We lease service machines to hotels, where they get hard use and pass from house to house. We need a hotel delivery robot: staff load it, it drives to the room by itself, and it opens its door to the guest.

1. We expect to take 3,000 a year. It is a mid-priced product; cost matters, but repairs between leases hurt us more.
2. It carries 10 kg at 1.2 m/s and runs 7 hours on a charge. A food box 230 mm wide, 190 deep and 200 high must go in.
3. It turns round within a circle of 600 mm, is at most 1.1 m high, and weighs at most 55 kg.
4. Loaded, it crosses lift gaps of 35 mm, steps of 10 mm where a lift stops high or low, and ramps of 8 degrees.
5. It stops within 0.5 m from full speed on a dry level floor when somebody hits its stop button, and does not drive down stairs.
6. The door opens within 3 seconds, stays locked without power, and bears a hand forcing it with 200 N. It presses on nobody with more than 150 N, the limit used for lift doors.
7. Either end takes a 200 N knock from a trolley. A 330 ml can spilt in the load space or at the door must not reach the electrics.
8. It charges at our present docks: two horizontal contact bars, 124 and 150 mm above the floor, the upper one positive, 29.4 V and 6 A.
9. People see its state from every side in a dim corridor.
10. One technician with hand tools changes the battery in 15 minutes. One member of staff can push a switched-off robot aside.
11. The maker builds sheet-metal and plastic equipment and assembles by hand. It has no welding shop.

## Design

**What the limits come to**

1. I size at the limits: 55 kg of robot and 10 kg of goods make 65 kg. I take ramps at 10 degrees, not 8, because they are seldom built as drawn. The slope then pulls with 65 × 9.81 × sin 10° = 111 N.

**Turning inside 600 mm**

2. Two drive wheels stand on the middle line and steer by their difference in speed. The farthest point, the bumper pad, sweeps a radius of 269 mm, so 31 mm are left. An axle near one end would use that up at once.
3. The wheels are 170 mm hub motors, 370 mm apart. The ramp asks 111 × 0.085 / 2 = 4.7 N m of each, against 5 rated and 12 peak; at the 8 degrees asked for it is 3.8, which leaves room for rolling drag. Gearmotors beside the wheels would take the room of the battery, which lies between them.

**Keeping the wheels on the floor**

4. Four 63 mm casters carry the ends. They must swivel inside the rim, so an omni wheel, which needs no swivel, stands at each extreme end, 194 mm from the middle.
5. With wheels at both ends, a rigid drive wheel would hang 194 × tan 5° = 17 mm clear at the foot of a ramp. Each wheel therefore rides on its own arm, which drops 20 mm and rises 14.
6. Coil and helper rubber give 120 + 90 N. The lever makes this 210 × 52 / 86 = 127 N at the tyre; with the wheel's own weight that is about 160 N. A 5 mm square torsion bar joins the arms and steadies the body sideways.

**Stopping without power**

7. Spring-applied brakes of 6 N m give 2 × 6 / 0.085 = 141 N. From 1.2 m/s, 65 kg stop in 1.2² × 65 / (2 × 141) = 0.33 m. Downhill only 30 N are left over, so ramps are taken at 0.5 m/s, which gives 0.27 m.
8. Two range sensors look 20 degrees down and meet the floor about 650 mm ahead of the casters, 150 more than the 0.5 m allowed for a stop.

**Two unlike ends**

9. The docks want bare contacts at 124 and 150 mm, just where a foam pad would sit. So the door end carries the contacts and docks at 0.07 m/s, and the robot travels fast the other way, behind a 24 mm pad.
10. Each skirt floats on four guides under 16 N of spring force and closes its switches within 1 mm. After 2.5 mm, hollow props land on steel stays backed by the corner posts. A 200 N knock at the height of the upper pair puts 100 N on each: 100 / 49.5 mm² = 2 MPa.

**A door that neither swings nor rises**

11. A hinged door would sweep some 290 mm into the guest. A rising one, whose top shuts at 911 mm, would reach 911 + 270 = 1,181 mm, above the limit. This one slides 270 mm down behind the front panel. Deck and shelf are 369 mm apart: 270 of travel, 70 of bearing block, and two 14.5 mm rubber cushions.
12. A worm gearmotor drives a rack at the door's side through a 36-tooth, module 1 pinion: 60 rpm gives 113 mm/s, and 1.5 N m gives 83 N. The worm locks without power.
13. The rack pulls 153 mm off centre. In plain bushes 70 mm long, at a friction of 0.2, 2 × 0.2 × 153 / 70 = 87% of the pull would be lost. Hence ball bushings on two 12 mm rods.
14. The current limit holds the rack to 85 N. A sensing edge over the top of the bin's mouth and 100 mm down its sides closes at 10 N and sends a closing door back down.

**Frame, covers and spills**

15. Four plates are screwed to posts and aluminium profiles, since nothing can be welded. The base is 8 mm steel: nearly 8 kg, low down. Deck, shelf and top plate are 6 mm aluminium.
16. Covers are 3 mm ABS. Thermoformed ones would need trimming and glued-on bosses. The door and its ribbed liner are polycarbonate, glued into a closed box.
17. A loose silicone dish in the bin holds about 230 × 265 × 8 mm, 0.49 litre. Spills beside the door fall into a tray and run through two hoses to the floor.
18. An opal ring all round, 229 to 261 mm above the floor, shows the robot's state.

**Making**

- Injection moulding: covers, bin, door, windows, light ring. Skirts and waist are split into halves and pulled outward, so their curves are no undercuts; walls have about 1 degree of draft.
- Laser and press brake: plates and folded brackets, with clinched nuts where a weld nut would go.
- Stamping: stays and lugs, 16 to a robot and 48,000 a year.
- Die casting: arms, 6,000 a year, with bearing bores reamed afterwards.
- Turning and gear cutting: posts, pins, shaft, brass pinion, acetal rack.
- Bought: hub motors, casters, dampers, bearings, battery, servo driver, computer, sensors and screen.

**Assembly and service**

1. Posts, arms with wheels, cross shaft, rim and casters go on the base plate.
2. The tray with battery and power board slides in.
3. The deck follows, already fitted with light ring, lidar, computer, uprights and door.
4. Drip tray, then the shelf with bin, the door drive and the top plate.
5. Harnesses pass the deck through three grommets and rise to the cap on the left side. The motor leads loop along smooth walls on the battery tray, clear of cut edges.
6. Cap, cheeks, skirts and waist shells close it; leads on covers end in plugs or push-on tabs, but the charging lead is screwed to its contacts.

For the battery, four screws free the leading skirt and four more the tray, which draws out; the battery's strap has another four.

**Check against the brief**

- 10 kg and 1.2 m/s: met; 1.2 m/s is 135 rpm, where 5 N m takes 71 W of a motor's 150. Food box: met; the mouth is 260 mm wide between the sensing edges and 250 high in the middle, and the dish is level for over 200 of depth.
- 7 hours: met on paper by a new pack. A tenth of the charge is kept back, so at 100 W a 30 Ah pack would last only 24 × 30 × 0.9 / 100 = 6.5 hours. The pack is therefore one of 36 Ah, for some 1.1 kg more: 24 × 36 × 0.9 / 100 = 7.8 hours. Its 56 cells of 4.5 Ah take 1.5 of the case's 3.1 litres. The draw itself is still to be measured; it may reach 111 W. Worn to 80%, the pack gives 6.2 hours, so more cells must go into the case, or packs be changed sooner.
- Circle and height: met, 538 and 990 mm.
- 55 kg: to be weighed. The budget is 44 kg; the pieces as sized come nearer 49.
- Gap, step and ramp: to be tested. A 63 mm caster sinks only 5 mm into the gap. Backing over the step with a load asks the most grip, an estimated friction of 0.6. Over a ramp's crest it rocks on its drive wheels.
- Stop in 0.5 m: not shown. The brakes must close within 0.14 s, which the motor's order doesn't ask yet; they then take 0.33 m where friction reaches 0.55, since braking takes some load off the tyres: 71 / (160 − 0.42 × 71) = 0.55. Grip and stairs: to be tested, also backing up: a stop from 0.3 m/s takes up to 63 mm, and the drop sensors look only 69 ahead of the casters. If that fails, it must back more slowly.
- Door time: met, 2.4 s. Steady force: met, at most 85 N going up, and about 100 N going down, where the door's own weight adds. The first jolt is to be tested; if it passes 150 N, the door must run slower, for which 3 seconds leave room. Locked without power: met. 200 N by hand: to be tested; it puts 3.6 N m on a gearbox rated at 1.5. The gearmotor is therefore bought to hold 4 N m at standstill, door's weight included.
- 200 N knock: props met, as even 200 N on one gives 4 MPa, a tenth of what ABS bears; the skin between them is to be tested.
- Spills: to be tested. The dish holds more than the can, but splashes can run down behind its rim, and a ramp can tip it over; the tray at the door is untried too. The screws in the bin's floor must be set in silicone sealant, which the parts list lacks, so that a spill can leave only at the mouth. That edge stands right over the tray's rear wall, so the test must show that nothing runs down the door's bearings and behind the tray.
- Dock: heights, polarity and current met. The bars must press less than the skirt's springs, or docking trips the bumper; to be tested. Light: met, by a ring 32 mm high all round, with 10 W of LEDs.
- Battery in 15 minutes: to be tested.
- Pushing aside: not shown. While the reserve lasts, a button, held down while pushing, releases the brakes electrically; the push needed on carpet is to be measured against the 65 N that topples the body. With a wholly flat battery they stay on, and no lever reaches them inside the hubs: a portable charger could then feed them through the charging contacts, but isn't in the parts list yet, and the buyer must be asked whether one goes with every lease.
- Cost: not costed; prices are to be asked for. Repairs between leases: not shown; the time to change a wheel, the door drive or a cover is to be worked out.

Two weak spots remain. The slim, tall body topples, empty, at a diagonal push of about 65 N near its top; this is an estimate, to be tested. Its foot must widen into the 31 mm that the turning circle leaves, with fixed omni wheels at the corners in place of the casters, and ballast must go under the base plate within the 55 kg. Inside the present rim the tipping edge would reach only some 170 mm from the middle, which bears 55 × 9.81 × 0.17 / 0.95 = 97 N at best, 0.95 m up; the wider foot is to be push-tested, and its wheels tried on gap, step and carpet. And from 0.3 m/s a 65 kg robot needs 21 mm to stop, and up to 42 more while the brakes close, while pad and skirt give about 17, so the rest would be a hit. Either way it travels, it therefore creeps at 0.07 m/s once a sonar sees anything within 0.3 m: 0.07 × 0.14 + 0.07² × 65 / (2 × 141) = 0.011 m on the level. What the sonars miss, or what steps in too late for that, is still hit at 0.3 m/s or more; how hard is to be measured. The bare door end gives only 2.5 mm, so how hard it still presses there is to be measured.

The model that follows doesn't have the wider foot: its rim, skirts, wheels and ballast have still to be worked out together. Toppling and the hit can hurt people, so this foot and the measuring of the hits hold up its release.

design.py (build123d, millimetres) builds the pieces and their assembly, and ends with product, the parts list, where each made piece names the folder of its shop programs. Its other words: bodies: what moves as one, the first standing still; joins: how the copies of a body hold; joints: a tree, each at 0 in the pose drawn; stops: copies that meet at the end of a range; loops: pins that close a linkage; couples: gears, screws, belts and cables; rolls: how it runs on the floor; springs: their two ends; order: each copy with the way it comes from, and how far; show: about six seconds of the product at work; along: threaded on before the wire is fixed; bends: pressed aside as the other moves; carries: the load of its use; yearly: how many are made in a year; spec: the ratings, loads, sizes and flows of such a product; drives: what moves each axis; tools: tool points with their payload; harnesses: wires and cables with their ends, holds and runs, cut to length. Part 1 of 4:

FILE: design.py
"""Hotel room-delivery robot: two hub wheels, four casters, and a cargo bin behind a door that slides down."""

from functools import cache
from math import acos, copysign, cos, degrees, hypot, pi, radians, sin, sqrt, tan

from build123d import *


UP, DOWN, LEFT, RIGHT, FRONT, BACK = (0, 0, 1), (0, 0, -1), (-1, 0, 0), (1, 0, 0), (0, -1, 0), (0, 1, 0)

# ---- Skin. The door looks toward -y. The robot travels toward +y at 1.2 m/s; at 0.5 m/s on ramps, and at 0.3 m/s close to anything.
# It backs up door first at 0.3 m/s. Either way it creeps at 0.07 m/s once a sonar sees the dock or anything else within 0.3 m.
WALL = 3
SEAM = 0.5
DRAFT = 1
LAP = 2.5  # tongue between front and rear halves
SKIN = [(214, 10), (234, 60), (241, 100), (244, 140), (245, 180), (243, 229), (238, 261), (230, 305), (222, 360),
        (215, 440), (211, 520), (209, 636), (208.5, 760), (207, 880), (205, 990)]  # radius, height
SKIRT_Z, RING_Z, WAIST_Z, SILL_Z = 63, 229, 261, 636
COLLAR = [(-250, 327), (-221, 367), (-199, 412), (-181, 465), (-168, 512), (-157, 570), (-148, SILL_Z), (-143, 690)]  # y, z: the U bevel from the side
CHEEK_FRONT = [(-151, 600), (-148, SILL_Z), (-141, 735), (-136, 820)]
CHEEK_CORNER = [(-130, 847), (-116, 862), (-90, 872)]
CHEEK_TOP, CHEEK_BLEND = [(-20, 888), (100, 910), (230, 924)], 3
PANEL_Y, PANEL_R = 14, 213  # axis and radius of the panel inside the U
WINDOW_TOP, WINDOW_TIP, WINDOW_LOW = (54, 468), (70, 456), [(42, 427), (0, 414)]  # x, z
WINDOW_T, WINDOW_LEDGE = 1.5, 4
REAR_WINDOW = (38, 112)
DOOR_GAP = 3  # to the panel and to the cap
DOOR_R, DOOR_ROUND, DOOR_EDGE_Y = PANEL_R - WALL - DOOR_GAP, 54, -133.5
DOOR_Z, DOOR_TOP, DOOR_TRAVEL = 542, 911, 270
LINER_T, LINER_RIB, LINER_RIB_X, LINER_RIB_Z = 2.5, (1.6, 8), (-108, -40, 40, 108), (578, 650, 720, 790, 860)
CAP_SIDE = [(202.5, 815), (201, 895), (194, 1005)]  # radius, height
CAP_ROOF = [(-150, 917), (-70, 939), (20, 961), (120, 981), (215, 991)]  # y, z along the middle
CAP_CROWN = [(0, 0), (50, 0), (88, -0.5), (120, -4), (150, -4), (185, 1), (220, 6)]  # x, drop: raised band, a hollow on each side
CAP_RIM_Z, CAP_RIM_R, CAP_RIM_SLOPE = 939, 198, 0.23
CAP_FRONT_Y, CAP_BROW, CAP_BLEND = -135, 12, 10
CAP_HEM = [(-150, 822), (-100, 855), (215, 915)]  # lower edge, behind the cheeks
SCREEN_AT, SCREEN_TILT = (0, 50, 975), 6
POD, GLASS, DISPLAY = (206, 128), (170, 106, 1.5), (158, 94, 12)  # 7 inch screen, active area 154 x 86
TAPE = 0.5
WELL, WELL_Y, WELL_Z = (70, 26), 150, 981  # shallow seat of the sealed buttons behind the screen
STOP_AT, STOP_LEAN, MUSHROOM = (0, 197, 946), 3.5, (40, 24)  # the stop stands proud of a flat on the cap's far side
STOP_HOLE, BUTTON_HOLE, BUTTON_X = 22.5, 16.2, 22  # IEC 60947-5-1 mounting holes
CONTACT, CONTACT_Z, CONTACT_SEAT_Y = (37, 13, 10), (150, 124), -235.5
SONAR_D, SONAR_NOSE, SONAR_BACK = 14, 12, 14
SONAR_GUARD, GUARD_D, GUARD_FLARE = 13, 17.5, 20  # a raised ring of the skirt stands beyond each front sonar
FRONT_SONARS = [(0, -233.5, 182), (0, -230, 99)]  # middle of the seat
REAR_SONARS = [(0, 232, 182), (-110, 203, 182), (110, 203, 182)]
STAIR_SENSORS, STAIR_TILT, STAIR_BORE = [(-55, 226, 205), (55, 226, 205)], 20, 18  # they meet the floor 650 ahead of the casters
SWITCH_AT, SWITCH_HOLE = (0, 234, 128), 20.2
RING_STEP = 1.5  # the light ring's lower edge lies behind the skirt, so that a pressed bumper still leads
BEAM_Z, POCKET_Y, POCKET_Z = 312, 139, 315  # the lidar looks out of a shut pocket, over 180 degrees
POCKET, POCKET_T, POCKET_DRAFT, POCKET_PLAY = (304, 25, 7), 2.5, 0.6, 0.5
VENT_Z, VENT, VENT_GRID = 540, (44, 4), (52, 10, 3, 6)
RIM_R, RIM_Z, RIM_WALL = 228.5, 38, 2.5
BOSS_D, PILOT = 8.4, 3.4  # for 4.2 thread-forming screws
SEAT_RIB = (18, 1.8)  # a pair carries a boss across the slot of a profile
INSERT_BOSS, INSERT_HOLE, INSERT_L = 10, 5, 8  # for M4 heat-set inserts

# ---- Frame
CLEAR = {3: 3.4, 4: 4.5, 5: 5.5, 6: 6.6}
BASE_Z, BASE_T, BASE_R = 82, 8, 225
PLATE_T = 6
DECK_Z, DECK_R = 252, 233
SHELF_Z, SHELF_R = 627, 203
ROOF_Z, ROOF_R, ROOF_Y = 912, 190, (-70, 118)
BASE_TOP, DECK_TOP, SHELF_TOP, ROOF_TOP = BASE_Z + BASE_T, DECK_Z + PLATE_T, SHELF_Z + PLATE_T, ROOF_Z + PLATE_T
SIDES = (-1, 1)
POST_D, POST_X, POST_Y = 12, 130, 142
POSTS = [(s * x, y) for x, y in ((POST_X, -POST_Y), (108, 64), (POST_X, POST_Y)) for s in SIDES]
PROFILE = 20  # 20 x 20 aluminium profile, slot 6
LOWER_X, LOWER_Y, UPPER_X, UPPER_Y = 170, 80, 165, 55
LOWER_UPRIGHTS = [(s * LOWER_X, t * LOWER_Y) for t in SIDES for s in SIDES]
UPPER_UPRIGHTS = [(s * UPPER_X, t * UPPER_Y) for t in SIDES for s in SIDES]
END_THREAD = (15, 19)  # M6 in the ends of posts, rods and uprights: tapped, drilled
SHEET = 2  # brackets
CLINCH_HOLE, CLINCH_BODY = {3: 4.2, 4: 5.4, 5: 6.4}, {3: (6.3, 1.5), 4: (7.9, 2), 5: (8.7, 2)}
FOOT, FOOT_HOLE, FOOT_PITCH, BRACKET_W = 20, 13, 10, 24
STAY_H, STAY_HOLES = 124, (30, 115)  # the tall brackets of skirts and cheeks
LUG_H, LUG_HOLE = 29, 20  # the short brackets of the waist
CHEEK_STAYS = [(188, -22), (162, 108)]
FRONT_LUG, REAR_LUG, TOP_LUG, POCKET_LUG = (193, -98), (105, 186), (130, 144), (149, POCKET_Y)
WAIST_SCREW_Z, DRIVER_HOLE = 560, 6.5  # the driver reaches the front uprights through holes in the rear ones
CAP_BOSSES = [(s * x, y) for x, y in ((174, -22), (160, 82)) for s in SIDES]
RING_EARS, RING_SCREW_R = (-72, 0, 72), 217  # degrees from the middle of each arc
RIM_TABS, RIM_SCREW_R = (-58, -24, 24, 58), 213
LED_R, LED_Z, LED_W = 225, 240, 10
BIN_W, BIN_H, BIN_DEPTH, BIN_Y, BIN_DRAFT = 286, 278, 298, -128, 1
BIN_SCREWS = [(s * 105, y) for y in (-60, 110) for s in SIDES]
BIN_CORNER, BIN_EDGE, BIN_ARCH = 70, 14, 56  # the roof's corners follow the door's arch
MAT_T, MAT_RIM, MAT_LIP, MAT_RAMP, MAT_PLAY = 4, 12, 5, 50, 0.3  # the lip stands 7 above the open door
EDGE_W, EDGE_T, EDGE_OVERHANG, EDGE_LEAD, EDGE_HOLE = 20, 10, 4, (-78, 9), 8  # sensing edge inside the bin's mouth, all round the arch
EDGE_DROP, EDGE_RAMP = 100, 22  # how far it runs down the sides, and its sloping ends
# What is spilt beside the door falls into a tray on the deck, and runs through two hoses to the floor.
DRIP_R, DRIP_Y, DRIP_H, DRIP_T = 226, -126, 10, 2
DRIP_CABLE_X, END_SWITCH_X = 52, -30
DRIP_BAYS = [((16, -157), (100, 34)), ((DRIP_CABLE_X, -133), (8, 30)),  # middle, size: for the camera's stalk and its cable,
             ((0, -223), (18, 30)), ((END_SWITCH_X, DRIP_Y + 5), (14, 15))]  # the light ring's ear and the lower end sensor
DRIP_DOME, DRIP_SCREWS = (12, 4), [(s * 110, DRIP_Y + 7) for s in SIDES]
DRAINS, HOSE_D, HOSE_BORE, HOSE_Z = [(s * 72, -183) for s in SIDES], 18, 14, (BASE_Z - 6, DECK_Z)
SPOUT_D, SPOUT_WALL, SPOUT_L = 14.4, 1.4, 22
CONTACT_PITCH, CONTACT_THREAD, SWITCH_WELL, SCREW_WELL = 20, (6, 7.5), 30, 10
TERMINAL = (6, 3.2, 7)  # brass spacer: the ring terminal is clamped on metal only

# ---- Bumpers
# Each skirt floats on four guides, held out by springs with 16 N in all.
# Its fingers close the switches within 1 mm. Its props then land on the same stays that carry the switches, and the corner posts back these.
# The leading skirt wears a foam pad, which gives 15 mm while the robot brakes.
SKIRT_STAY, BUMPER_TRAVEL = (150, POST_Y + POST_D / 2 + SHEET), 2.5
WING_W, WING_Z, WING_ROUND = 52, 12, 2  # the stay's wide leg
FOAM_Z, FOAM_W, FOAM_H, FOAM_T = 158, 390, 28, 24
BUMPER_SPRING_D, BUMPER_WIRE, BUMPER_TURNS, BUMPER_SPRING_L, BUMPER_FREE = 10, 0.7, 4, 12, 18
PILLAR_D, PILLAR_L, BUMPER_PLAY = 7.1, 16, 0.8  # self-clinching standoff M4 x 16: the rear guides, and the feet of the battery strap
SLEEVE_FLANGE, SLEEVE_BORE, BUMPER_WELL = (12, 1.5), 4.3, 13.5
BUMPER_SWITCH, FINGER_Z, FINGER_GAP = (14, 30, 6), 157, 0.5
PROP_D, PROP_Z = 12, [BASE_TOP + h for h in STAY_HOLES]

# ---- Wheels and suspension
WHEEL_D, WHEEL_W, TRACK, HUB_RIM = 170, 45, 370, 136
AXLE_Z, AXLE_D, AXLE_FLAT, AXLE_END = WHEEL_D / 2, 16, 7, 121
ARM_WAY, ARM_WAY_Y = (46, 100), 20  # the base plate is open for each arm, whose horn stays clear of the edge while the lower buffer gives
LEAD_WAY = (88, ARM_WAY[1] - 2 * ARM_WAY_Y)  # from this x outward the base plate is open for the leads that leave the axle's end; the tray's bend covers the edge
ARM_X, ARM_W, ARM_RIM, ARM_WEB, EYE_W, EYE_BOSS = 137, 30, 26, 5, 14, 9
SWING, DROOP = 10, 13  # degrees: 14 mm up, and 20 mm down for the foot of a 10 degree ramp
CLEVIS_T, CLEVIS_GAP, CLEVIS_H, CLEVIS_EAR, CLEVIS_SCREWS = 3, 32.6, 25, 11, (18, 34)
HANGER_T, HANGER_W, HANGER_H, HANGER_EAR, HANGER_FOOT, HANGER_SCREWS = 5, 32, 46, 14, 31, [(21, -8), (21, 8)]  # the angles that carry the cross shaft
BUSH_D, BUSH_FLANGE, ARM_FLOAT = 18, (24, 1), 0.2
HANGER_X = ARM_X - ARM_W / 2 - 2 * BUSH_FLANGE[1] - ARM_FLOAT
CLEVIS_W, FORK_W = CLEVIS_GAP + 2 * CLEVIS_T, 24
PIVOT_GRIP = CLEVIS_W + 0.3  # the widest that the brake bends a clevis
PIVOT_Y, PIVOT_Z = 86, BASE_Z - HANGER_H  # low: braking or backing takes 0.4 of the tyre's pull off its load
ARM_AXLE, ARM_EYE, ARM_KNEE, ARM_NOSE = (-PIVOT_Y, AXLE_Z - PIVOT_Z), (-52, 63), (-90, 95.5), (-107, 95.5)  # from the pivot
PIVOT_BOSS, AXLE_BOSS, NOSE_R, SET_PAD, SET_SCREWS = 14, 13, 7, 17, (-9, 0, 9)
PIN_D, PIN_PLAY = 10, 0.05
CROSS_D, CROSS_PLAY, CROSS_L = 16, 0.05, 318  # each arm turns by itself on this shaft, in two bushes
SHIM, SHIM_X = (22, 16.1, 1), ARM_X + ARM_W / 2 + BUSH_FLANGE[1] + ARM_FLOAT
SHAFT_CLIP, SHAFT_GROOVE = (12, 23, 1.3), 1.35  # DIN 6799, size 12
# A square torsion bar between the arms steadies the body sideways: 5 N for each mm that one wheel stands above the other.
ARM_SOCKET, SOCKET_BOSS, BAR_W, BAR_PLAY, BAR_L = (-27, 7), 8, 5, 0.05, 2 * ARM_X + ARM_W
PIN_HEAD, PIN_TAIL, PIN_FLOAT, CLIP_GROOVE = (14, 2), 3.5, 0.3, (8, 1.1)
ARM_BORES = [((0, 0), BUSH_D, ARM_W), (ARM_AXLE, AXLE_D, ARM_W), (ARM_EYE, PIN_D, EYE_W)]
DAMPER_Y, DAMPER_Z = PIVOT_Y + ARM_EYE[0], PIVOT_Z + ARM_EYE[1]
DAMPER_L = DECK_Z - CLEVIS_H - DAMPER_Z
SPRING_D, SPRING_WIRE, SPRING_SEAT, SPRING_L, SPRING_FREE, SPRING_TURNS = 32, 3, 26, 80, 120, 13  # the coil keeps 90 N and more on a hanging wheel
AID_D, AID_L, AID_SQUEEZE = 18, 25, 2  # the rubber spring inside it: together 160 N on each wheel on a level floor, and steeply more as the body leans
NOSE_UP = Vector(PIVOT_Y, PIVOT_Z) + Vector(ARM_NOSE).rotate(Axis.Z, -SWING)  # y, z
BUFFER_D, BUFFER_H, DROOP_Y, BUMP_Y = 15, 8, -40, round(NOSE_UP.X)
STOP_T, STOP_W, STOP_Y, STOP_Z, STOP_FOOT, STOP_PITCH = 5, 40, -50, round(NOSE_UP.Y + NOSE_R + BUFFER_H, 1), 23, 20
CASTER_D, CASTER_W, CASTER_TRAIL, CASTER_PITCH, CASTER_PLATE = 63, 14, 18, (58, 30), 4  # the screws stand beside the wheels
CASTERS = [(s * 80, t * 151) for t in SIDES for s in SIDES]  # as far out as they can swivel inside the rim
TIP_D, TIP_W, TIP_PITCH = 60, 26, (44, 30)  # omni wheels at the very ends, level with the casters
TIP_ROLLER, TIP_ROLLERS = 12, 8
TIP_WHEELS, TIP_Z = [(0, s * 194) for s in SIDES], TIP_D / 2

# ---- Door lift
CARRIER_Y, CARRIER_X, CARRIER_Z = DOOR_EDGE_Y + LINER_T, 148, (540, 618)
DOOR_SCREWS = [(s * 122, z) for z in (549, 611) for s in SIDES]
ROD_D, ROD_X, ROD_SPIGOT, SPIGOT_L, SPIGOT_PLAY = 12, 78, 8, 5.5, 0.1
BLOCK, BLOCK_CENTRE, BLOCK_PITCH = (42, 28, 70), 15, (30.5, 50)  # SCS12LUU linear ball bushing unit
ROD_Y = CARRIER_Y + SHEET + BLOCK_CENTRE
CUSHION_D, CUSHION_BORE, CUSHION_L = 22, ROD_D - 1, (SHELF_Z - DECK_TOP - BLOCK[2] - DOOR_TRAVEL) / 2
BLOCK_Z = SHELF_Z - CUSHION_L - BLOCK[2] / 2
MODULE, TEETH, FACE, BACKLASH = 1, 36, 10, 0.15
PITCH_R = MODULE * TEETH / 2
PINION_Y, PINION_Z, HUB_D, HUB_L, SHAFT_D, SHAFT_FLAT = -81, 598, 20, 10, 8, 3
RACK_H, RACK_TEETH, RACK_LEAD_IN, RACK_ENDS = 15, 94, 4, (-15, 282)
RACK_Y, RACK_SCREW_Y, RACK_SCREW_Z = PINION_Y - PITCH_R, -8, (4, 92, 180, 268)
MOTOR_X, MOTOR_HOLES = 131, [(y, z) for y in (-9, 31) for z in (-14, 14)]
MOTOR_T, MOTOR_FOOT = 3, [(MOTOR_X + 18, y) for y in (-50, -12)]
GUIDE_H, GUIDE_PLAY, GUIDE_STEM, GUIDE_THREAD = 12, 0.5, (-7, 5), (11, 13.5)
MAST_Y, MAST_W, MAST_T, MAST_PITCH = -88, 100, 2.5, 88
END_SWITCH_Y, END_SWITCH_L, END_OVERLAP = CARRIER_Y + SHEET + 1, 52, 5  # the carrier covers each sensor over the last 5 mm only
END_SWITCHES = [(END_SWITCH_X, CARRIER_Z[1] - END_OVERLAP), (END_SWITCH_X, CARRIER_Z[0] - DOOR_TRAVEL + END_OVERLAP)]

# ---- Electrics
BATTERY, PAD_T, PAD_SQUEEZE = (176, 150, 118), 6, 2
STRAP_W, STRAP_SCREWS = 90, [(s * 30, t * 89) for t in SIDES for s in SIDES]
# Battery and power board ride on the tray, which draws out behind the rear skirt.
TRAY_Y, TRAY_SCREWS = (-98, 204), [(s * x, y) for x, y in ((70, 89), (50, 197)) for s in SIDES]
TRAY_H, LEAD_GUARD, LEAD_GUARD_Y = 30, (110, 85, 10), -15  # each flange rises to a smooth wall, on which the motor lead's loop glides
STRAP_Z, BATTERY_TOP = BASE_TOP + PILLAR_L, BASE_TOP + SHEET + BATTERY[2]
STRAP_TOP = BATTERY_TOP + PAD_T - PAD_SQUEEZE + SHEET
DRIVER, DRIVER_AT, DRIVER_PITCH = (100, 84, 32), (0, -144), (110, 66)
COMPUTER, COMPUTER_AT, COMPUTER_PITCH = (100, 100, 40), (85, -4), (112, 40)
ANTENNAS = [(40, y) for y in (-36, 0, 36)]
SCREEN_CASE, BUTTON_DEPTH, SWITCH_DEPTH = (110, 70, 28), 34, 20
FAN, FAN_AT, FAN_PITCH, FAN_GUARD = (60, 60, 25), (0, 90), (50, 50), 1
LIDAR_AT, LIDAR_PITCH, LIDAR_BEAM, RISER_PITCH = (0, 172), (40, 40), 32, (100, 36)
RISER_H = BEAM_Z - LIDAR_BEAM - DECK_TOP
LIDAR_D, LIDAR_HOLE, LIDAR_GASKET = 52, 53, (62, 3)
CAMERA, CAMERA_PITCH = (90, 25, 25), 45  # it sees 87 x 58 degrees
CAMERA_Z = 450  # upright behind the rear window: it sees the floor and the robot's full height from 0.6 m ahead
DOOR_CAMERA = Pos(0, -155, 456) * Rot(15, 0, 0)  # close behind the front window; the hollow door comes down over it
STALK_W, STALK_HEAD, STALK_KNEE = 60, *((DOOR_CAMERA * Pos(0, MAST_T / 2, z)).position for z in (10, -24))
STALK_Y = STALK_KNEE.Y - MAST_T / 2
DROP_CASE, DROP_SENSORS, DROP_PITCH = (22, 16, 14), [(s * 44, -202) for s in SIDES], 30  # 70 ahead of the casters when it backs up
SPEAKER, SPEAKER_X, SPEAKER_Y, SPEAKER_PITCH = (50, 32, 16), 36, 178, 60  # behind the vents
PCB, PCB_EDGE, STANDOFF_D, STANDOFF_L = 1.6, 5, 4.2, 12
POWER_BOARD, CONTROL_BOARD, DOOR_BOARD = (160, 88), (120, 80), (70, 70)
POWER_PLACE = Pos(0, 145, BASE_TOP + STANDOFF_L)
CONTROL_PLACE = Pos(-75, 0, DECK_Z + STANDOFF_L)
DOOR_BOARD_PLACE = Location(Plane((0, MAST_Y + STANDOFF_L, 505), x_dir=(-1, 0, 0), z_dir=(0, 1, 0)))
GROMMET_HOLE, GROMMET_BORE = 30, 24
DECK_GROMMETS, RISING_AT = [(-92, -68), (-70, 105), (70, 120)], (-166, 18)
LIDAR_BASE, DOOR_MOTOR_X, DOOR_MOTOR_END = (56, 56, 20), -16, 112
MOUTHS = {
    "XT30": (10.4, 5.4, 6),
    "MR30 3": (12, 5.7, 6),
    "Micro-Fit 2": (7, 4.5, 6),
    "USB-A": (12.5, 5.1, 12),
    "USB-C": (8.4, 2.6, 6.5),
    "RJ45": (11.9, 6.8, 13),
    "JST PHD 2x5": (12, 5.2, 4.5),
    **{f"JST {kind} {pins}": (pitch * (pins + 1), high, deep)
       for kind, pitch, high, deep in (("GH", 1.25, 4.4, 3), ("PH", 2, 4.7, 4.5), ("XH", 2.5, 5.9, 5)) for pins in range(2, 10)},
}
SOCKETS = {  # kind, middle of the mouth, way out and pin row, in the unit's own frame
    "Servo driver": {"supply": ("XT30", (33, 14, DRIVER[2]), UP, BACK), "CAN": ("JST XH 5", (-33, 24, DRIVER[2]), UP, RIGHT),
                     **{(name, s): (kind, (s * DRIVER[0] / 2, y, 20), (s, 0, 0), BACK)
                        for s in SIDES for name, kind, y in (("phases", "MR30 3", -24), ("sensing", "JST PHD 2x5", 6))}},
    "Computer": {**{name: (kind, (x, COMPUTER[1] / 2, z), BACK, LEFT) for name, kind, x, z in (
                     ("supply", "Micro-Fit 2", -20, 26), ("lidar", "USB-A", 20, 16), ("camera", "USB-A", 8, 31), ("audio", "JST PH 4", 38, 30))},
                 **{name: (kind, (-COMPUTER[0] / 2, y, z), LEFT, FRONT) for name, kind, y, z in (("serial", "JST GH 4", 0, 24), ("network", "RJ45", 30, 26))},
                 "door camera": ("USB-A", (-25, -COMPUTER[1] / 2, 9), FRONT, RIGHT)},
    "Screen": {name: (kind, (-SCREEN_CASE[0] / 2, y, 8 - SCREEN_CASE[2]), LEFT, BACK) for name, kind, y in (("network", "RJ45", -22), ("supply", "Micro-Fit 2", 2))},
    "Lidar": {0: ("USB-C", (LIDAR_BASE[0] / 2, 0, LIDAR_BASE[2] / 2), RIGHT, BACK)},
    "Depth camera": {0: ("USB-C", (15, -CAMERA[1] / 2, -CAMERA[2] / 2), DOWN, RIGHT)},
    "Door motor": {0: ("JST PH 6", (DOOR_MOTOR_X, DOOR_MOTOR_END, 0), BACK, UP)},
    "Speaker": {0: ("JST GH 2", (0, SPEAKER[1] / 2, SPEAKER[2] / 2), BACK, RIGHT)},
    "Sonar": {0: ("JST PH 3", (0, 0, -SONAR_BACK), DOWN, RIGHT)},
    "Stair sensor": {0: ("JST GH 3", (0, 0, -SONAR_BACK), DOWN, RIGHT)},
    "Drop sensor": {0: ("JST GH 3", (0, 0, DROP_CASE[2]), UP, RIGHT)},
    "Bumper switch": {0: ("JST GH 2", (0, BUMPER_SWITCH[1] / 2, BUMPER_SWITCH[2] / 2), BACK, RIGHT)},
    "Stop button": {0: ("JST XH 4", (0, 0, -BUTTON_DEPTH), DOWN, RIGHT)},
    "Button": {0: ("JST PH 2", (0, -7, 5 - BUTTON_DEPTH), FRONT, RIGHT)},
}
TIE_H = 6
TIE_MOUNTS = {  # on what, where, the way it faces, the way the cable runs
    **{f"{name} {at}": ("Deck-1", (x, y, DECK_Z), DOWN, FRONT)
       for name, x in (("driver supply", 33), ("charging", 8)) for at, y in (("rear", 48), ("front", -55))},
    **{f"{side} motor": ("Base plate-1", (s * 102, -108, BASE_TOP), UP, FRONT) for side, s in zip(("left", "right"), SIDES)},
    "front sensors": ("Deck-1", (-55, -150, DECK_Z), DOWN, FRONT),
    "rear sensors": ("Deck-1", (-36, 172, DECK_Z), DOWN, BACK),
    **{f"{name} bumper": ("Deck-1", (50, y, DECK_Z), DOWN, RIGHT) for name, y in (("front", -160), ("rear", 172))},
    "light ring": ("Deck-1", (-12, 165, DECK_Z), DOWN, BACK),
    "door supply": ("Mast-1", (-14, MAST_Y + MAST_T, 390), BACK, UP),
    "stalk": ("Camera stalk-1", (18, STALK_Y, 345), FRONT, UP),
    "door camera": ("Deck-1", (DRIP_CABLE_X, -151, DECK_TOP), UP, BACK),
    "end sensor": ("Mast-1", (-39, MAST_Y + MAST_T, 378), BACK, UP),
    "door motor": ("Shelf-1", (60, 20, SHELF_Z), DOWN, BACK),
    "sensing edge": ("Shelf-1", (-70, -15, SHELF_Z), DOWN, RIGHT),
    "buttons": ("Top plate-1", (-105, 48, ROOF_TOP), UP, RIGHT),
}


def corners(at, pitch):
    return [(at[0] + s * pitch[0] / 2, at[1] + t * pitch[1] / 2) for t in SIDES for s in SIDES]


def board_holes(place, size):
    return [place * Pos(p) for p in corners((0, 0), (size[0] - 2 * PCB_EDGE, size[1] - 2 * PCB_EDGE))]


# A bracket's origin is the foot of its outer face, which looks toward its own -y.
SKIRT_STAYS = [Rot(0, 0, turn) * Pos(s * SKIRT_STAY[0], -SKIRT_STAY[1], BASE_TOP) for turn in (0, 180) for s in SIDES]
SIDE_STAYS = [Pos(s * x, y, SHELF_TOP) * Rot(0, 0, 90 * s) for s in SIDES for x, y in CHEEK_STAYS]
FRONT_LUGS = [Pos(s * FRONT_LUG[0], FRONT_LUG[1], DECK_TOP) for s in SIDES]
REAR_LUGS = [Pos(s * REAR_LUG[0], REAR_LUG[1], DECK_TOP) * Rot(0, 0, 180) for s in SIDES]
POCKET_LUGS = [Pos(s * POCKET_LUG[0], POCKET_LUG[1], DECK_TOP) * Rot(0, 0, 180) for s in SIDES]
TOP_LUGS = [Pos(s * TOP_LUG[0], TOP_LUG[1], SHELF_Z) * Rot(180, 0, 0) for s in SIDES]


def plan(places):
    return [(p.position.X, p.position.Y) for p in places]


def foot_holes(brackets):
    return plan(b * Pos(s * FOOT_PITCH / 2, FOOT_HOLE) for b in brackets for s in SIDES)


def around(radius, angle):
    """A point so many degrees from the door's middle."""
    return radius * sin(radians(angle)), -radius * cos(radians(angle))


RING_SCREWS = [around(RING_SCREW_R, a + turn) for turn in (0, 180) for a in RING_EARS]
RIM_SCREWS = [around(RIM_SCREW_R, a + turn) for turn in (0, 180) for a in RIM_TABS]
CASTER_SCREWS = [p for at in CASTERS for p in corners(at, CASTER_PITCH)]
TIP_SCREWS = [p for at in TIP_WHEELS for p in corners(at, TIP_PITCH)]
PIVOT_SCREWS = [(s * (HANGER_X - x), PIVOT_Y + y) for s in SIDES for x, y in HANGER_SCREWS]
DAMPER_SCREWS = [(s * ARM_X, DAMPER_Y + y) for s in SIDES for y in CLEVIS_SCREWS]
STOP_SCREWS = [(s * ARM_X + t * STOP_PITCH / 2, STOP_Y - STOP_FOOT) for s in SIDES for t in SIDES]
MAST_SCREWS = [(s * MAST_PITCH / 2, MAST_Y + FOOT_HOLE) for s in SIDES]
STALK_SCREWS = [(s * 18, round(STALK_Y) - FOOT_HOLE) for s in SIDES]
BLOCK_SCREWS = [p for s in SIDES for p in corners((s * ROD_X, BLOCK_Z), BLOCK_PITCH)]
DROP_SCREWS = [(x + s * DROP_PITCH / 2, y) for x, y in DROP_SENSORS for s in SIDES]
SPEAKER_SCREWS = [(s * SPEAKER_X + t * SPEAKER_PITCH / 2, SPEAKER_Y + SHEET, VENT_Z) for s in SIDES for t in SIDES]
SPEAKER_FOOT = [(s * SPEAKER_X, SPEAKER_Y - FOOT_HOLE) for s in SIDES]
RODS = [(s * ROD_X, ROD_Y) for s in SIDES]
STANDING, HANGING = (Align.CENTER, Align.CENTER, Align.MIN), (Align.CENTER, Align.CENTER, Align.MAX)


# ======== Bodies from which the covers are cut

def block(x0, x1, y0, y1, z0, z1):
    return Solid.make_box(x1 - x0, y1 - y0, z1 - z0, Plane((x0, y0, z0)))


def peg(at, way, d, length, draft=0.0):
    """A cylinder from a point along a direction; with draft it widens on the way."""
    plane = Plane(at, z_dir=way)
    if draft:
        return Solid.make_cone(d / 2, d / 2 + length * tan(radians(draft)), length, plane)
    return Solid.make_cylinder(d / 2, length, plane)


def facing(y):
    """The sketch plane at y, with x to the right and z up; its normal points to -y."""
    return Plane.XZ.offset(-y)


def to_wall(across, z):
    """How far the inside of the skin lies from the middle plane, at a distance across and a height."""
    (r0, z0), (r1, z1) = next(pair for pair in zip(SKIN, SKIN[1:]) if pair[1][1] >= z)
    return sqrt((r0 + (r1 - r0) * (z - z0) / (z1 - z0) - WALL) ** 2 - across ** 2)


@cache
def skin(inset=0.0, seam=90):
    """The round body from floor to top. The seam of its face is turned away from the piece."""
    with BuildPart() as body:
        with BuildSketch(Plane.XZ.rotated((0, 0, seam))):
            with BuildLine():
                side = Spline([(r - inset, z) for r, z in SKIN])
                Polyline(side @ 1, (0, SKIN[-1][1]), (0, SKIN[0][1]), side @ 0)
            make_face()
        revolve(axis=Axis.Z)
    return body.part


def panel(inset=0.0):
    return Solid.make_cylinder(PANEL_R - inset, 500, Plane((0, PANEL_Y, 300), x_dir=(0, 1, 0)))


@cache
def waist_body(inset=0.0):
    """The skin, scooped out at the front down to the panel: the scoop is left as the U bevel."""
    with BuildPart() as scoop:
        with BuildSketch(Plane.YZ):
            with BuildLine():
                edge = Spline([(y + inset, z - 0.25 * inset) for y, z in COLLAR])
                Polyline(edge @ 1, (-270, (edge @ 1).Y), (-270, (edge @ 0).Y), edge @ 0)
            make_face()
        extrude(amount=200, both=True)
        add(panel(inset), mode=Mode.SUBTRACT)
    return skin(inset) - scoop.part


@cache
def cheek_outline(inset=0.0):
    """The right cheek as seen from the side, drawn out along x with draft."""
    lean = tan(radians(DRAFT))
    with BuildPart() as body:
        with BuildSketch(Plane.YZ.offset(160)) as side:
            with BuildLine():
                edge = Spline([(y + inset, z - inset) for y, z in CHEEK_FRONT + CHEEK_CORNER + CHEEK_TOP])
                Polyline(edge @ 1, ((edge @ 1).X, (edge @ 0).Y), edge @ 0)
            make_face()
        extrude(side.sketch.moved(Pos(-200, -200 * lean, 200 * lean)), amount=300, dir=(1, lean, -lean))
    return body.part


@cache
def door_body(inset=0.0):
    """A cylinder with a rounded top; the door is the part of it in front of the bin."""
    with BuildPart() as body:
        with BuildSketch(Plane((0, PANEL_Y, 0), x_dir=(0, 1, 0), z_dir=(1, 0, 0))) as section:
            with Locations((0, DOOR_Z - 60)):
                Rectangle(DOOR_R - inset, DOOR_TOP - DOOR_Z + 60 - inset, align=Align.MIN)
            fillet(section.vertices().group_by(Axis.X)[-1].sort_by(Axis.Y)[-1], DOOR_ROUND - inset)
        revolve(axis=Axis((0, PANEL_Y, 0), (0, 0, 1)))
    return body.part


SCREEN = Plane(Pos(SCREEN_AT) * Rot(SCREEN_TILT, 0, 0))
STOP_SEAT = Plane(Pos(STOP_AT) * Rot(STOP_LEAN - 90, 0, 0))


@cache
def cap_body(inset=0.0):
    """Drum, crowned roof, bevelled rim, flat brow, screen pod, button recess and the stop's flat."""
    with BuildPart() as pod:
        with BuildSketch(SCREEN.offset(-inset)):
            RectangleRounded(POD[0] - inset, POD[1] - inset, 14 - inset / 2)
        extrude(amount=-27, taper=-24)
        fillet(pod.faces().sort_by(Axis(SCREEN.origin, SCREEN.z_dir))[-1].edges(), 7 - inset)
    with BuildPart() as body:
        with BuildSketch(Plane.XZ.rotated((0, 0, -90))):
            with BuildLine():
                side = ThreePointArc([(r - inset, z) for r, z in CAP_SIDE])
                Polyline(side @ 1, (0, CAP_SIDE[-1][1]), (0, CAP_SIDE[0][1]), side @ 0)
            make_face()
        revolve(axis=Axis.Z)
        crown = [(-x, drop) for x, drop in CAP_CROWN[:0:-1]] + CAP_CROWN
        for y, z in CAP_ROOF:
            with BuildSketch(facing(y)):
                with BuildLine():
                    top = Spline([(x, z + drop - inset) for x, drop in crown])
                    Polyline(top @ 1, (crown[-1][0], 800), (crown[0][0], 800), top @ 0)
                make_face()
        loft(mode=Mode.INTERSECT)
        for rise in (-150, 45):
            r = CAP_RIM_R - 1.4 * inset - rise
            with BuildSketch(Plane((0, 0, CAP_RIM_Z + rise), x_dir=(0, -1, -CAP_RIM_SLOPE), z_dir=(0, -CAP_RIM_SLOPE, 1))):
                Ellipse(r * hypot(1, CAP_RIM_SLOPE), r)
        loft(ruled=True, mode=Mode.INTERSECT)
        fillet(body.edges().sort_by(Axis.Z)[-1], CAP_BLEND - inset)
        drum = body.part
        with BuildSketch(Plane.YZ) as brow:
            y, z = CAP_FRONT_Y + inset, DOOR_TOP + 6 - inset / 2
            Polygon((y - 1, 800), (260, 800), (260, z + 100), (y + 101, z + 100), (y + 1, z), align=None)
            fillet(brow.vertices().sort_by_distance((y, z, 0))[0], CAP_BROW - inset)
        extrude(amount=230, both=True, mode=Mode.INTERSECT)
        fillet(new_edges(drum, combined=body.part).filter_by(lambda e: abs(e.center().X) > 1), CAP_BLEND - inset)
        bare = body.part
        add(pod.part)
        if not inset:
            fillet(new_edges(pod.part, bare, combined=body.part), CAP_BLEND)
        with BuildSketch(Plane((0, WELL_Y, WELL_Z - inset))):
            SlotOverall(WELL[0] + 2 * inset, WELL[1] + 2 * inset)
        extrude(amount=40, taper=-3, mode=Mode.SUBTRACT)
        split(bisect_by=STOP_SEAT.offset(-inset), keep=Keep.BOTTOM)
    return body.part


def window_prism(inset=0.0):
    """The window's outline, drawn through the panel."""
    (top_x, top_z), (tip_x, tip_z), (mid_x, mid_z) = WINDOW_TOP, WINDOW_TIP, WINDOW_LOW[0]
    with BuildPart() as prism:
        with BuildSketch(facing(-165)) as outline:
            with BuildLine():
                low = Spline((-tip_x + 1.6 * inset, tip_z), (-mid_x + inset / 2, mid_z + inset), (0, WINDOW_LOW[1][1] + inset),
                             (mid_x - inset / 2, mid_z + inset), (tip_x - 1.6 * inset, tip_z))
                Polyline(low @ 1, (top_x - inset / 3, top_z - inset), (-top_x + inset / 3, top_z - inset), low @ 0)
            make_face()
            fillet(outline.vertices().group_by(Axis.Y)[-1], 14)
        extrude(amount=45)
    return prism.part


def rear_window_prism(inset=0.0):
    with BuildPart() as prism:
        with BuildSketch(facing(190)):
            with Locations((0, CAMERA_Z)):
                RectangleRounded(REAR_WINDOW[0] - 2 * inset, REAR_WINDOW[1] - 2 * inset, 10 - inset)
        extrude(amount=-45)
    return prism.part


def hollow(room, seats=(), way=None, pads=(), boss=BOSS_D, pilot=PILOT):
    """Takes the room out of a cover, and leaves pads and screw bosses standing; a boss is cored from its seat down to the wall."""
    add(room.cut(*pads, *(peg(at, way, boss, depth + 22, 0.6) for at, depth in seats)), mode=Mode.SUBTRACT)
    for at, depth in seats:
        add(peg(at, way, pilot, depth - 0.5, -0.55), mode=Mode.SUBTRACT)


def cut_lap(side, travel=0.0):
    """Leaves the front half (-1) with a tongue, or the rear half (1) with the rebate for it; the halves can close up by travel."""
    if side < 0:
        add(block(-300, 300, LAP - travel / 2, 300, 0, 1000), mode=Mode.SUBTRACT)
        add(block(-300, 300, -SEAM / 2 - travel, 10, 20, 980) - skin(WALL / 2 + 0.1), mode=Mode.SUBTRACT)
    else:
        add(block(-300, 300, -300, SEAM / 2, 0, 1000), mode=Mode.SUBTRACT)
        add(block(-300, 300, -10, LAP + 0.3 + travel / 2, 20, 980) & skin(WALL / 2 - 0.1, -90), mode=Mode.SUBTRACT)


def contact_pocket(z, grow=0.0):
    with BuildPart() as pocket:
        with BuildSketch(facing(CONTACT_SEAT_Y + grow)):
            with Locations((0, z)):
                SlotOverall(CONTACT[0] + 0.6 + 2 * grow, CONTACT[1] + 0.6 + 2 * grow)
        extrude(amount=18, taper=-DRAFT)
    return pocket.part


def rear_well(at, d, grow=0.0):
    """A round recess in a rear cover, from its floor outward."""
    return peg((at[0], at[1] - grow, at[2]), (0, 1, 0), d + 2 * grow, 40, DRAFT)


def stair_seat(at):
    return Plane(Pos(at) * Rot(-90 - STAIR_TILT, 0, 0))


def stair_tube(at, d, lift=0.0):
    """A cylinder along the mould's pull that starts on the sensor's slanted seat."""
    return peg(Vector(at) - (0, 8, 0), BACK, d, 38, DRAFT).split(stair_seat(at).offset(lift))


def seat_ribs(at):
    """Two ribs along a boss, above and below it."""
    ribs = [Plane(Vector(at) + (0, 0, s * BOSS_D / 2), RIGHT, FRONT) * Face.make_rect(*SEAT_RIB) for s in SIDES]
    return [Solid.extrude_taper(rib, (0, -50, 0), -0.5) for rib in ribs]


SPRING_END_Y = SKIRT_STAY[1] + BUMPER_SPRING_L
SKIRT_SEATS = [((s * SKIRT_STAY[0], -SPRING_END_Y - SLEEVE_FLANGE[1], BASE_TOP + h), to_wall(SKIRT_STAY[0], BASE_TOP + h) - SPRING_END_Y - SLEEVE_FLANGE[1])
               for s in SIDES for h in STAY_HOLES]
SKIRT_WELLS = [(s * SKIRT_STAY[0], SPRING_END_Y + SHEET, BASE_TOP + h) for s in SIDES for h in STAY_HOLES]
WAIST_SEATS = [
    ((s * x, y, z), to_wall(x, z) + y)
    for x, y, z in ((*FRONT_LUG, DECK_TOP + LUG_HOLE), (LOWER_X, -LOWER_Y - PROFILE / 2, WAIST_SCREW_Z)) for s in SIDES
]
WAIST_WELLS = [(s * x, y + WALL, z) for x, y, z in ((*REAR_LUG, DECK_TOP + LUG_HOLE), (*TOP_LUG, SHELF_Z - LUG_HOLE)) for s in SIDES]
CHEEK_SEATS = [((x, y, SHELF_TOP + h), to_wall(y, SHELF_TOP + h) - x) for x, y in CHEEK_STAYS for h in STAY_HOLES]


# ======== Covers

def skirt_half(side, sonars, pads, seats=(), guards=()):
    with BuildPart() as skirt:
        add(skin(0, -90 * side) & block(-300, 300, -300, 300, SKIRT_Z, RING_Z - SEAM))
        fillet(skirt.faces().sort_by(Axis.Z)[0].edges(), 2)
        tubes = [peg(at, (0, side, 0), SONAR_D + 5.4, 30, DRAFT) for at in sonars]
        props = [(POST_X, SKIRT_STAY[1] + BUMPER_TRAVEL, z) for z in PROP_Z]
        finger = (SKIRT_STAY[0], SKIRT_STAY[1] + BUMPER_SWITCH[2] + FINGER_GAP, FINGER_Z)
        tips = [(s * x, side * y, z) for x, y, z in (*props, finger) for s in SIDES]
        tubes += [peg(at, (0, side, 0), PROP_D, 60, 0.6) - peg(at, (0, side, 0), PROP_D - 3, 60, -0.55) for at in tips]
        hollow(skin(WALL, -90 * side), seats, (0, side, 0), tubes + pads)
        cut_lap(side, BUMPER_TRAVEL)
        for guard in guards:
            add(guard)
        for at in sonars:
            add(peg(at, (0, side, 0), SONAR_D + 0.4, 30, DRAFT), mode=Mode.SUBTRACT)
    return skirt.part


def sonar_guard(at):
    with BuildPart() as guard:
        add(peg(Vector(at) - (0, SONAR_GUARD, 0), BACK, GUARD_D, 4, GUARD_FLARE))
        fillet(guard.faces().sort_by(Axis.Y)[0].edges(), 1)
    return guard.part


def make_front_skirt():
    with BuildPart() as skirt:
        add(skirt_half(-1, FRONT_SONARS, [contact_pocket(z, WALL) for z in CONTACT_Z], SKIRT_SEATS, [sonar_guard(at) for at in FRONT_SONARS]))
        for z in CONTACT_Z:
            add(contact_pocket(z), mode=Mode.SUBTRACT)
            add(peg((0, CONTACT_SEAT_Y, z), BACK, TERMINAL[0] + 0.6, WALL, DRAFT), mode=Mode.SUBTRACT)
            for s in SIDES:
                add(peg((s * CONTACT_PITCH / 2, CONTACT_SEAT_Y, z), (0, 1, 0), CLEAR[3], WALL), mode=Mode.SUBTRACT)
    return skirt.part


def make_rear_skirt():
    pads = [rear_well(SWITCH_AT, SWITCH_WELL, WALL), *(rear_well(at, BUMPER_WELL, SHEET) for at in SKIRT_WELLS),
            *(stair_tube(at, STAIR_BORE + 5) for at in STAIR_SENSORS)]
    with BuildPart() as skirt:
        add(skirt_half(1, REAR_SONARS, pads))
        add(rear_well(SWITCH_AT, SWITCH_WELL), mode=Mode.SUBTRACT)
        add(peg(SWITCH_AT, (0, -1, 0), SWITCH_HOLE, WALL), mode=Mode.SUBTRACT)
        for at in SKIRT_WELLS:
            add(rear_well(at, BUMPER_WELL), mode=Mode.SUBTRACT)
        bore(PILLAR_D + BUMPER_PLAY, FRONT, SHEET, SKIRT_WELLS)
        for at in STAIR_SENSORS:
            add(stair_tube(at, STAIR_BORE), mode=Mode.SUBTRACT)
    return skirt.part


def make_bumper_pad():
    """Skinned foam, as thick along the travel at its ends as in its middle."""
    with BuildPart() as pad:
        with BuildSketch(facing(130)):
            with Locations((0, FOAM_Z)):
                RectangleRounded(FOAM_W, FOAM_H, 10)
        extrude(amount=-150, taper=DRAFT)
        add(peg((0, FOAM_T, 0), UP, 2 * max(SKIN)[0], RING_Z), mode=Mode.INTERSECT)
        fillet(pad.faces().sort_by(Axis.Y)[-1].edges(), 4)
        add(skin(0, -90), mode=Mode.SUBTRACT)
    return pad.part


def make_front_waist():
    with BuildPart() as shell:
        add(waist_body() & block(-300, 300, -300, 20, WAIST_Z + SEAM, SILL_Z))
        hollow(waist_body(WALL), WAIST_SEATS, FRONT, [rib for at, _ in WAIST_SEATS[2:] for rib in seat_ribs(at)])
        cut_lap(-1)
        add(window_prism() - panel(WINDOW_T), mode=Mode.SUBTRACT)
        add(window_prism(WINDOW_LEDGE), mode=Mode.SUBTRACT)
    return shell.part


def pocket_body(inset=0.0, draft=POCKET_DRAFT):
    """The lidar's pocket, drawn out through the rear waist."""
    with BuildPart() as body:
        with BuildSketch(Plane((0, POCKET_Y + inset, POCKET_Z), LEFT, BACK)):
            RectangleRounded(POCKET[0] - 2 * inset, POCKET[1] - 2 * inset, POCKET[2] - inset)
        extrude(amount=100, taper=-draft)
    return body.part


def make_lidar_pocket():
    """Shuts the slit off from the inside. The lidar's head stands through its floor, which falls outward."""
    holes = [(x, y, DECK_TOP + LUG_HOLE) for x, y in plan(POCKET_LUGS)]
    with BuildPart() as pocket:
        add(pocket_body() & skin(0, -90))
        with BuildSketch(facing(POCKET_Y)):
            with Locations(*((x, z - 8) for x, _, z in holes)):
                RectangleRounded(BRACKET_W, POCKET_Z - holes[0][2] + 12, 3, align=(Align.CENTER, Align.MIN))
        extrude(amount=-POCKET_T)
        add(pocket_body(POCKET_T, DRAFT), mode=Mode.SUBTRACT)
        bore(LIDAR_HOLE, DOWN, POCKET[1], [(*LIDAR_AT, POCKET_Z)])
        bore(CLEAR[4], BACK, POCKET_T, holes)
    return pocket.part


def make_lidar_gasket():
    with BuildPart() as gasket:
        with BuildSketch():
            RectangleRounded(LIDAR_GASKET[0], LIDAR_GASKET[0], 10)
            Circle(LIDAR_D / 2, mode=Mode.SUBTRACT)
        extrude(amount=LIDAR_GASKET[1])
    return gasket.part


def make_rear_waist():
    with BuildPart() as shell:
        add(skin(0, -90) & block(-300, 300, -300, 300, WAIST_Z + SEAM, SILL_Z))
        hollow(skin(WALL, -90), pads=[rear_well(at, SCREW_WELL, WALL) for at in WAIST_WELLS])
        cut_lap(1)
        add(pocket_body(-POCKET_PLAY), mode=Mode.SUBTRACT)
        with BuildSketch(facing(180)):
            with Locations((0, VENT_Z)), GridLocations(*VENT_GRID):
                Rectangle(*VENT)
        extrude(amount=-40, mode=Mode.SUBTRACT)
        for at in WAIST_WELLS:
            add(rear_well(at, SCREW_WELL), mode=Mode.SUBTRACT)
            add(peg(at, (0, -1, 0), CLEAR[4], WALL), mode=Mode.SUBTRACT)
        add(rear_window_prism() - skin(WINDOW_T, -90), mode=Mode.SUBTRACT)
        add(rear_window_prism(WINDOW_LEDGE), mode=Mode.SUBTRACT)
    return shell.part


def make_window():
    with BuildPart() as window:
        add(window_prism(0.3) & panel())
        add(panel(WINDOW_T), mode=Mode.SUBTRACT)
    return window.part


def make_rear_window():
    with BuildPart() as window:
        add(rear_window_prism(0.3) & skin(0, -90))
        add(skin(WINDOW_T, -90), mode=Mode.SUBTRACT)
    return window.part


def cap_room(grow=0.0):
    """The round room that the cheeks leave for cap and door."""
    return peg((0, 0, 610), UP, 2 * (CAP_SIDE[0][0] + 0.2 + grow), 360).rotate(Axis.Z, 180)


@cache
def make_right_cheek():
    with BuildPart() as cheek:
        add(skin(0, 180) & block(SEAM / 2, 300, -300, 300, SILL_Z + SEAM, 980))
        add(cheek_outline(), mode=Mode.INTERSECT)
        fillet(cheek.edges().sort_by(SortBy.LENGTH)[-1], CHEEK_BLEND)
        hollow((skin(WALL, 180) & cheek_outline(WALL)) + cap_room(), CHEEK_SEATS, RIGHT)
    return cheek.part

def make_left_cheek():
    with BuildPart() as cheek:
        add(make_right_cheek())
        mirror(about=Plane.YZ, mode=Mode.REPLACE)
    return cheek.part


def make_door():
    with BuildPart() as door:
        add(door_body() & block(-200, 200, -250, DOOR_EDGE_Y, DOOR_Z, 1000))
        seats = [((x, DOOR_EDGE_Y, z), sqrt((DOOR_R - WALL) ** 2 - x ** 2) - PANEL_Y + DOOR_EDGE_Y) for x, z in DOOR_SCREWS]
        hollow(door_body(WALL), seats, (0, -1, 0))
    return door.part


def door_outline(grow=0.0):
    return (door_body(-grow) & block(-200, 200, -250, DOOR_EDGE_Y, DOOR_Z, 1000)).faces().sort_by(Axis.Y)[-1]


def make_door_liner():
    """The door's flat back: it shuts the bin's mouth, keeps goods from under the hood, and makes the door a stiff box."""
    xs, zs, (thick, high) = LINER_RIB_X, LINER_RIB_Z, LINER_RIB
    with BuildPart() as liner:
        extrude(door_outline(), amount=LINER_T, dir=BACK)
        with BuildSketch(facing(DOOR_EDGE_Y)):
            with Locations(*((x, (zs[0] + zs[-1]) / 2) for x in xs)):
                Rectangle(thick, zs[-1] - zs[0] + 20)
        extrude(amount=high, taper=DRAFT)
        with BuildSketch(facing(DOOR_EDGE_Y)):
            with Locations(*((0, z) for z in zs)):
                Rectangle(xs[-1] - xs[0] + 20, thick)
        extrude(amount=high, taper=DRAFT)
        bore(CLEAR[4], BACK, LINER_T, [(x, DOOR_EDGE_Y, z) for x, z in DOOR_SCREWS])
        bore(11, BACK, LINER_T, [(x, DOOR_EDGE_Y, z) for x, z in BLOCK_SCREWS])
    return liner.part


def under_hem(lift=0.0):
    """All that lies below the cap's lower edge."""
    with BuildPart() as body:
        with BuildSketch(Plane.YZ):
            hem = [(y, z + lift) for y, z in CAP_HEM]
            Polygon((-300, 700), (300, 700), (300, hem[-1][1]), *hem[::-1], (-300, hem[0][1]), align=None)
        extrude(amount=300, both=True)
    return body.part


def doorway(grow=0.0):
    """The door's outline with its gap, drawn forward through the brow."""
    return Solid.extrude(door_outline(DOOR_GAP + grow).moved(Pos(0, 8 + grow)), (0, -80, 0))


def make_cap(drilled=True):
    with BuildPart() as cap:
        add(cap_body() - under_hem())
        room, feet = cap_body(WALL), [(x, y, ROOF_TOP) for x, y in CAP_BOSSES]
        hollow(
            room,
            [(at, max(p.Z for p, _ in room.find_intersection_points(Axis(at, (0, 0, 1)))) - ROOF_TOP) for at in feet],
            UP,
            boss=INSERT_BOSS,
            pilot=INSERT_HOLE,
        )
        bore(INSERT_HOLE, UP, INSERT_L + 1, feet)
        add(doorway(), mode=Mode.SUBTRACT)
        with BuildSketch(SCREEN.offset(-GLASS[2] - TAPE - 2)):  # ledge under the glass
            RectangleRounded(GLASS[0] + 5, GLASS[1] + 5, 6)
        extrude(amount=2, taper=-20)
        with BuildSketch(SCREEN.offset(-GLASS[2] - TAPE)):
            RectangleRounded(GLASS[0] + 0.6, GLASS[1] + 0.6, 4.3)
        extrude(amount=3, taper=-8, mode=Mode.SUBTRACT)
        with BuildSketch(SCREEN):
            RectangleRounded(DISPLAY[0] + 1, DISPLAY[1] + 2, 1)
        extrude(amount=8, dir=(0, 0, -1), mode=Mode.SUBTRACT)
        with BuildSketch(Plane((0, WELL_Y, WELL_Z))):
            with GridLocations(2 * BUTTON_X, 0, 2, 1):
                Circle(BUTTON_HOLE / 2)
        extrude(amount=-WALL, mode=Mode.SUBTRACT)
        if drilled:
            bore(STOP_HOLE, -STOP_SEAT.z_dir, WALL + 1, [STOP_AT])
    return cap.part


HALF_TURN = Plane.XZ.rotated((0, 0, 180))  # a section here, turned 180 degrees, gives the front half


def make_light_arc():
    (low, _), (high, _) = (next(p for p in SKIN if p[1] == z) for z in (RING_Z, WAIST_Z))
    low, lip = low - RING_STEP, high - WALL - 1
    with BuildPart() as arc:
        with BuildSketch(HALF_TURN):
            Polygon((low, RING_Z), (high, WAIST_Z), (lip, WAIST_Z), (lip - 0.6, WAIST_Z + 3), (lip - 2, WAIST_Z + 3), (lip - 2.2, WAIST_Z),
                    (lip - 6, WAIST_Z), (lip - 6, DECK_TOP), (high - 2.6, DECK_TOP), (low - WALL, RING_Z), align=None)
        revolve(axis=Axis.Z, revolution_arc=180)
        with BuildSketch(Plane.XY.offset(DECK_TOP)):
            for angle in RING_EARS:
                with Locations(Pos(around(RING_SCREW_R + 3, angle)) * Rot(0, 0, angle)):
                    RectangleRounded(14, 20, 2)
                with Locations(around(RING_SCREW_R, angle)):
                    Circle(2.4, mode=Mode.SUBTRACT)
        extrude(amount=WAIST_Z - DECK_TOP)
        add(block(-300, 300, -0.15, 10, 0, 300), mode=Mode.SUBTRACT)
    return arc.part


def make_led_carrier():
    low = LED_Z - 3
    with BuildPart() as carrier:
        with BuildSketch(HALF_TURN):
            Polygon(
                (LED_R + 0.03, low), (LED_R - 0.15, DECK_Z), (LED_R - 6, DECK_Z), (LED_R - 6, DECK_Z - 2.5), (LED_R - 2.5, DECK_Z - 2.5),
                (LED_R - 2.3, low), align=None,
            )
        revolve(axis=Axis.Z, revolution_arc=180)
        with BuildSketch(Plane.XY.offset(DECK_Z)):
            with Locations(*(Pos(around(RING_SCREW_R, angle)) * Rot(0, 0, angle) for angle in RING_EARS)):
                RectangleRounded(12, 11, 2)
        extrude(amount=-2.5, taper=DRAFT)
        for angle in RING_EARS:
            at = (*around(RING_SCREW_R, angle), DECK_Z - 11)
            add(peg(at, (0, 0, 1), 7.8, 10, DRAFT))
            add(peg(at, (0, 0, 1), PILOT + 0.2, 11, -0.55), mode=Mode.SUBTRACT)
        add(block(-300, 300, 0, 10, -5, 30).moved(Pos(0, -0.15, low) * Rot(DRAFT, 0, 0)), mode=Mode.SUBTRACT)
    return carrier.part


def rim_radius(z):
    return RIM_R - (z - RIM_Z) * tan(radians(DRAFT))


def make_rim():
    top = rim_radius(BASE_Z)
    with BuildPart() as rim:
        with BuildSketch(HALF_TURN):
            lip = BASE_TOP - 2  # lies round the base plate's edge
            Polygon((RIM_R, RIM_Z), (rim_radius(lip), lip), (top - RIM_WALL + 0.3, lip), (top - RIM_WALL, BASE_Z), (RIM_R - RIM_WALL, RIM_Z), align=None)
        revolve(axis=Axis.Z, revolution_arc=180)
        with BuildSketch(Plane.XY.offset(BASE_Z)):  # tabs
            for angle in RIM_TABS:
                with Locations(Pos(around(RIM_SCREW_R + 6, angle)) * Rot(0, 0, angle)):
                    RectangleRounded(26, 26, 3)
                with Locations(around(RIM_SCREW_R, angle)):
                    Circle(CLEAR[4] / 2, mode=Mode.SUBTRACT)
            Circle(top - 1, mode=Mode.INTERSECT)
        extrude(amount=-WALL)
        add(block(-300, 300, -SEAM / 2, 10, 0, 300), mode=Mode.SUBTRACT)
    return rim.part


@cache
def bin_body(inset=0.0):
    """Drawn about the middle of its mouth, and deep along +y."""
    with BuildPart() as body:
        with BuildSketch(Plane.XZ):
            Rectangle(BIN_W - 2 * inset, BIN_H - 2 * inset)
        extrude(amount=-(BIN_DEPTH - inset), taper=BIN_DRAFT)
        fillet(body.faces().sort_by(Axis.Y)[-1].edges().filter_by(Axis.Z), BIN_CORNER - inset)
        for end, radius in ((0, BIN_EDGE), (-1, BIN_ARCH)):
            fillet([e for e in body.faces().sort_by(Axis.Z)[end].edges() if e.center().Y > 1], radius - inset)
    return body.part


BIN_PLACE = Pos(0, BIN_Y, SHELF_TOP) * Rot(-BIN_DRAFT, 0, 0) * Pos(0, 0, BIN_H / 2)  # its floor lies flat on the shelf
BIN_HOLES = [BIN_PLACE.inverse() * Pos(x, y, SHELF_TOP) for x, y in BIN_SCREWS]
BIN_ROOF = Pos(0, 0, BIN_H / 2 - WALL) * Rot(-BIN_DRAFT, 0, 0)  # its inside, at the mouth


def make_bin(drilled=True):
    with BuildPart() as tub:
        add(bin_body())
        add(bin_body(WALL), mode=Mode.SUBTRACT)
        if drilled:
            with Locations(*BIN_HOLES):
                Cylinder(CLEAR[4] / 2, 4 * WALL, mode=Mode.SUBTRACT)
            with Locations(BIN_ROOF * Pos(EDGE_LEAD)):
                Cylinder(EDGE_HOLE / 2, 4 * WALL, mode=Mode.SUBTRACT)
    return tub.part


def mat_body(inset=0.0):
    """The bin's inside less the mat's play, standing on z = 0."""
    return bin_body(WALL + MAT_PLAY + inset).moved(Pos(0, 0, -SHELF_TOP - WALL - MAT_PLAY) * BIN_PLACE)


def mat_dish(wall=MAT_T):
    """The hollow of the mat; toward the door its floor rises as a ramp."""
    with BuildPart() as dish:
        with BuildSketch(Plane.YZ):
            lip, crest = BIN_Y + MAT_LIP - MAT_T + wall, MAT_RIM - MAT_T + wall
            Polygon((lip, crest), (lip + MAT_RAMP * crest / (MAT_RIM - MAT_T), 0), (200, 0), (200, 30), (lip, 30), align=None)
        extrude(amount=BIN_W, both=True)
        add(mat_body(wall), mode=Mode.INTERSECT)
    return dish.part


def make_mat():
    """A loose dish that holds half a litre and covers the bin's screws; it lifts out for washing."""
    with BuildPart() as mat:
        add(mat_body() & block(-200, 200, -200, 200, -1, MAT_RIM))
        add(mat_dish(), mode=Mode.SUBTRACT)
        y, high = BIN_Y + MAT_LIP, MAT_RIM - MAT_T
        with BuildSketch(*(Plane.YZ.offset(22 * k) for k in range(-5, 6))):  # pockets between the ramp's ribs
            Polygon((y - 0.3, -1), (y + MAT_RAMP * (high + 1) / high, -1), (y, high), align=None)
        extrude(amount=9, both=True, mode=Mode.SUBTRACT)
        bore(10, UP, 3.5, [(*at, -1) for at in BIN_SCREWS])
    return mat.part


def drip_body(inset=0.0, draft=DRAFT):
    """Covers the deck in front of the door's guides."""
    with BuildPart() as body:
        add(peg((0, 0, inset), UP, 2 * (DRIP_R - inset), DRIP_H, -draft))
        for at, size in [((0, DRIP_Y + DRIP_R), (3 * DRIP_R, 2 * DRIP_R)), *DRIP_BAYS]:
            with BuildSketch(Plane((*at, inset))):
                RectangleRounded(size[0] + 2 * inset, size[1] + 2 * inset, 3 + inset)
            extrude(amount=DRIP_H, taper=-draft, mode=Mode.SUBTRACT)
    return body.part


def make_drip_tray():
    """Stands on z = 0, with two spouts through the deck and a dome over each post's screw."""
    dome_d, dome_h = DRIP_DOME
    with BuildPart() as tray:
        add(drip_body())
        add(drip_body(DRIP_T, -DRAFT), mode=Mode.SUBTRACT)
        with BuildSketch():
            with Locations(*DRIP_SCREWS):
                RectangleRounded(16, 17, 1.5)
            pierce(CLEAR[4], DRIP_SCREWS)
        extrude(amount=DRIP_T)
        for at in POSTS[:2]:
            add(peg((*at, 0), UP, dome_d + 2 * DRIP_T, dome_h + DRIP_T, -DRAFT))
            add(peg((*at, 0), UP, dome_d, dome_h, -DRAFT), mode=Mode.SUBTRACT)
        for at in DRAINS:
            add(peg((*at, -SPOUT_L), UP, SPOUT_D, SPOUT_L, 0.6))
            add(peg((*at, -SPOUT_L), UP, SPOUT_D - 2 * SPOUT_WALL, SPOUT_L + DRIP_T, 0.6), mode=Mode.SUBTRACT)
    return tray.part


def make_drain_hose():
    return ring(HOSE_D, HOSE_BORE, HOSE_Z[1] - HOSE_Z[0])
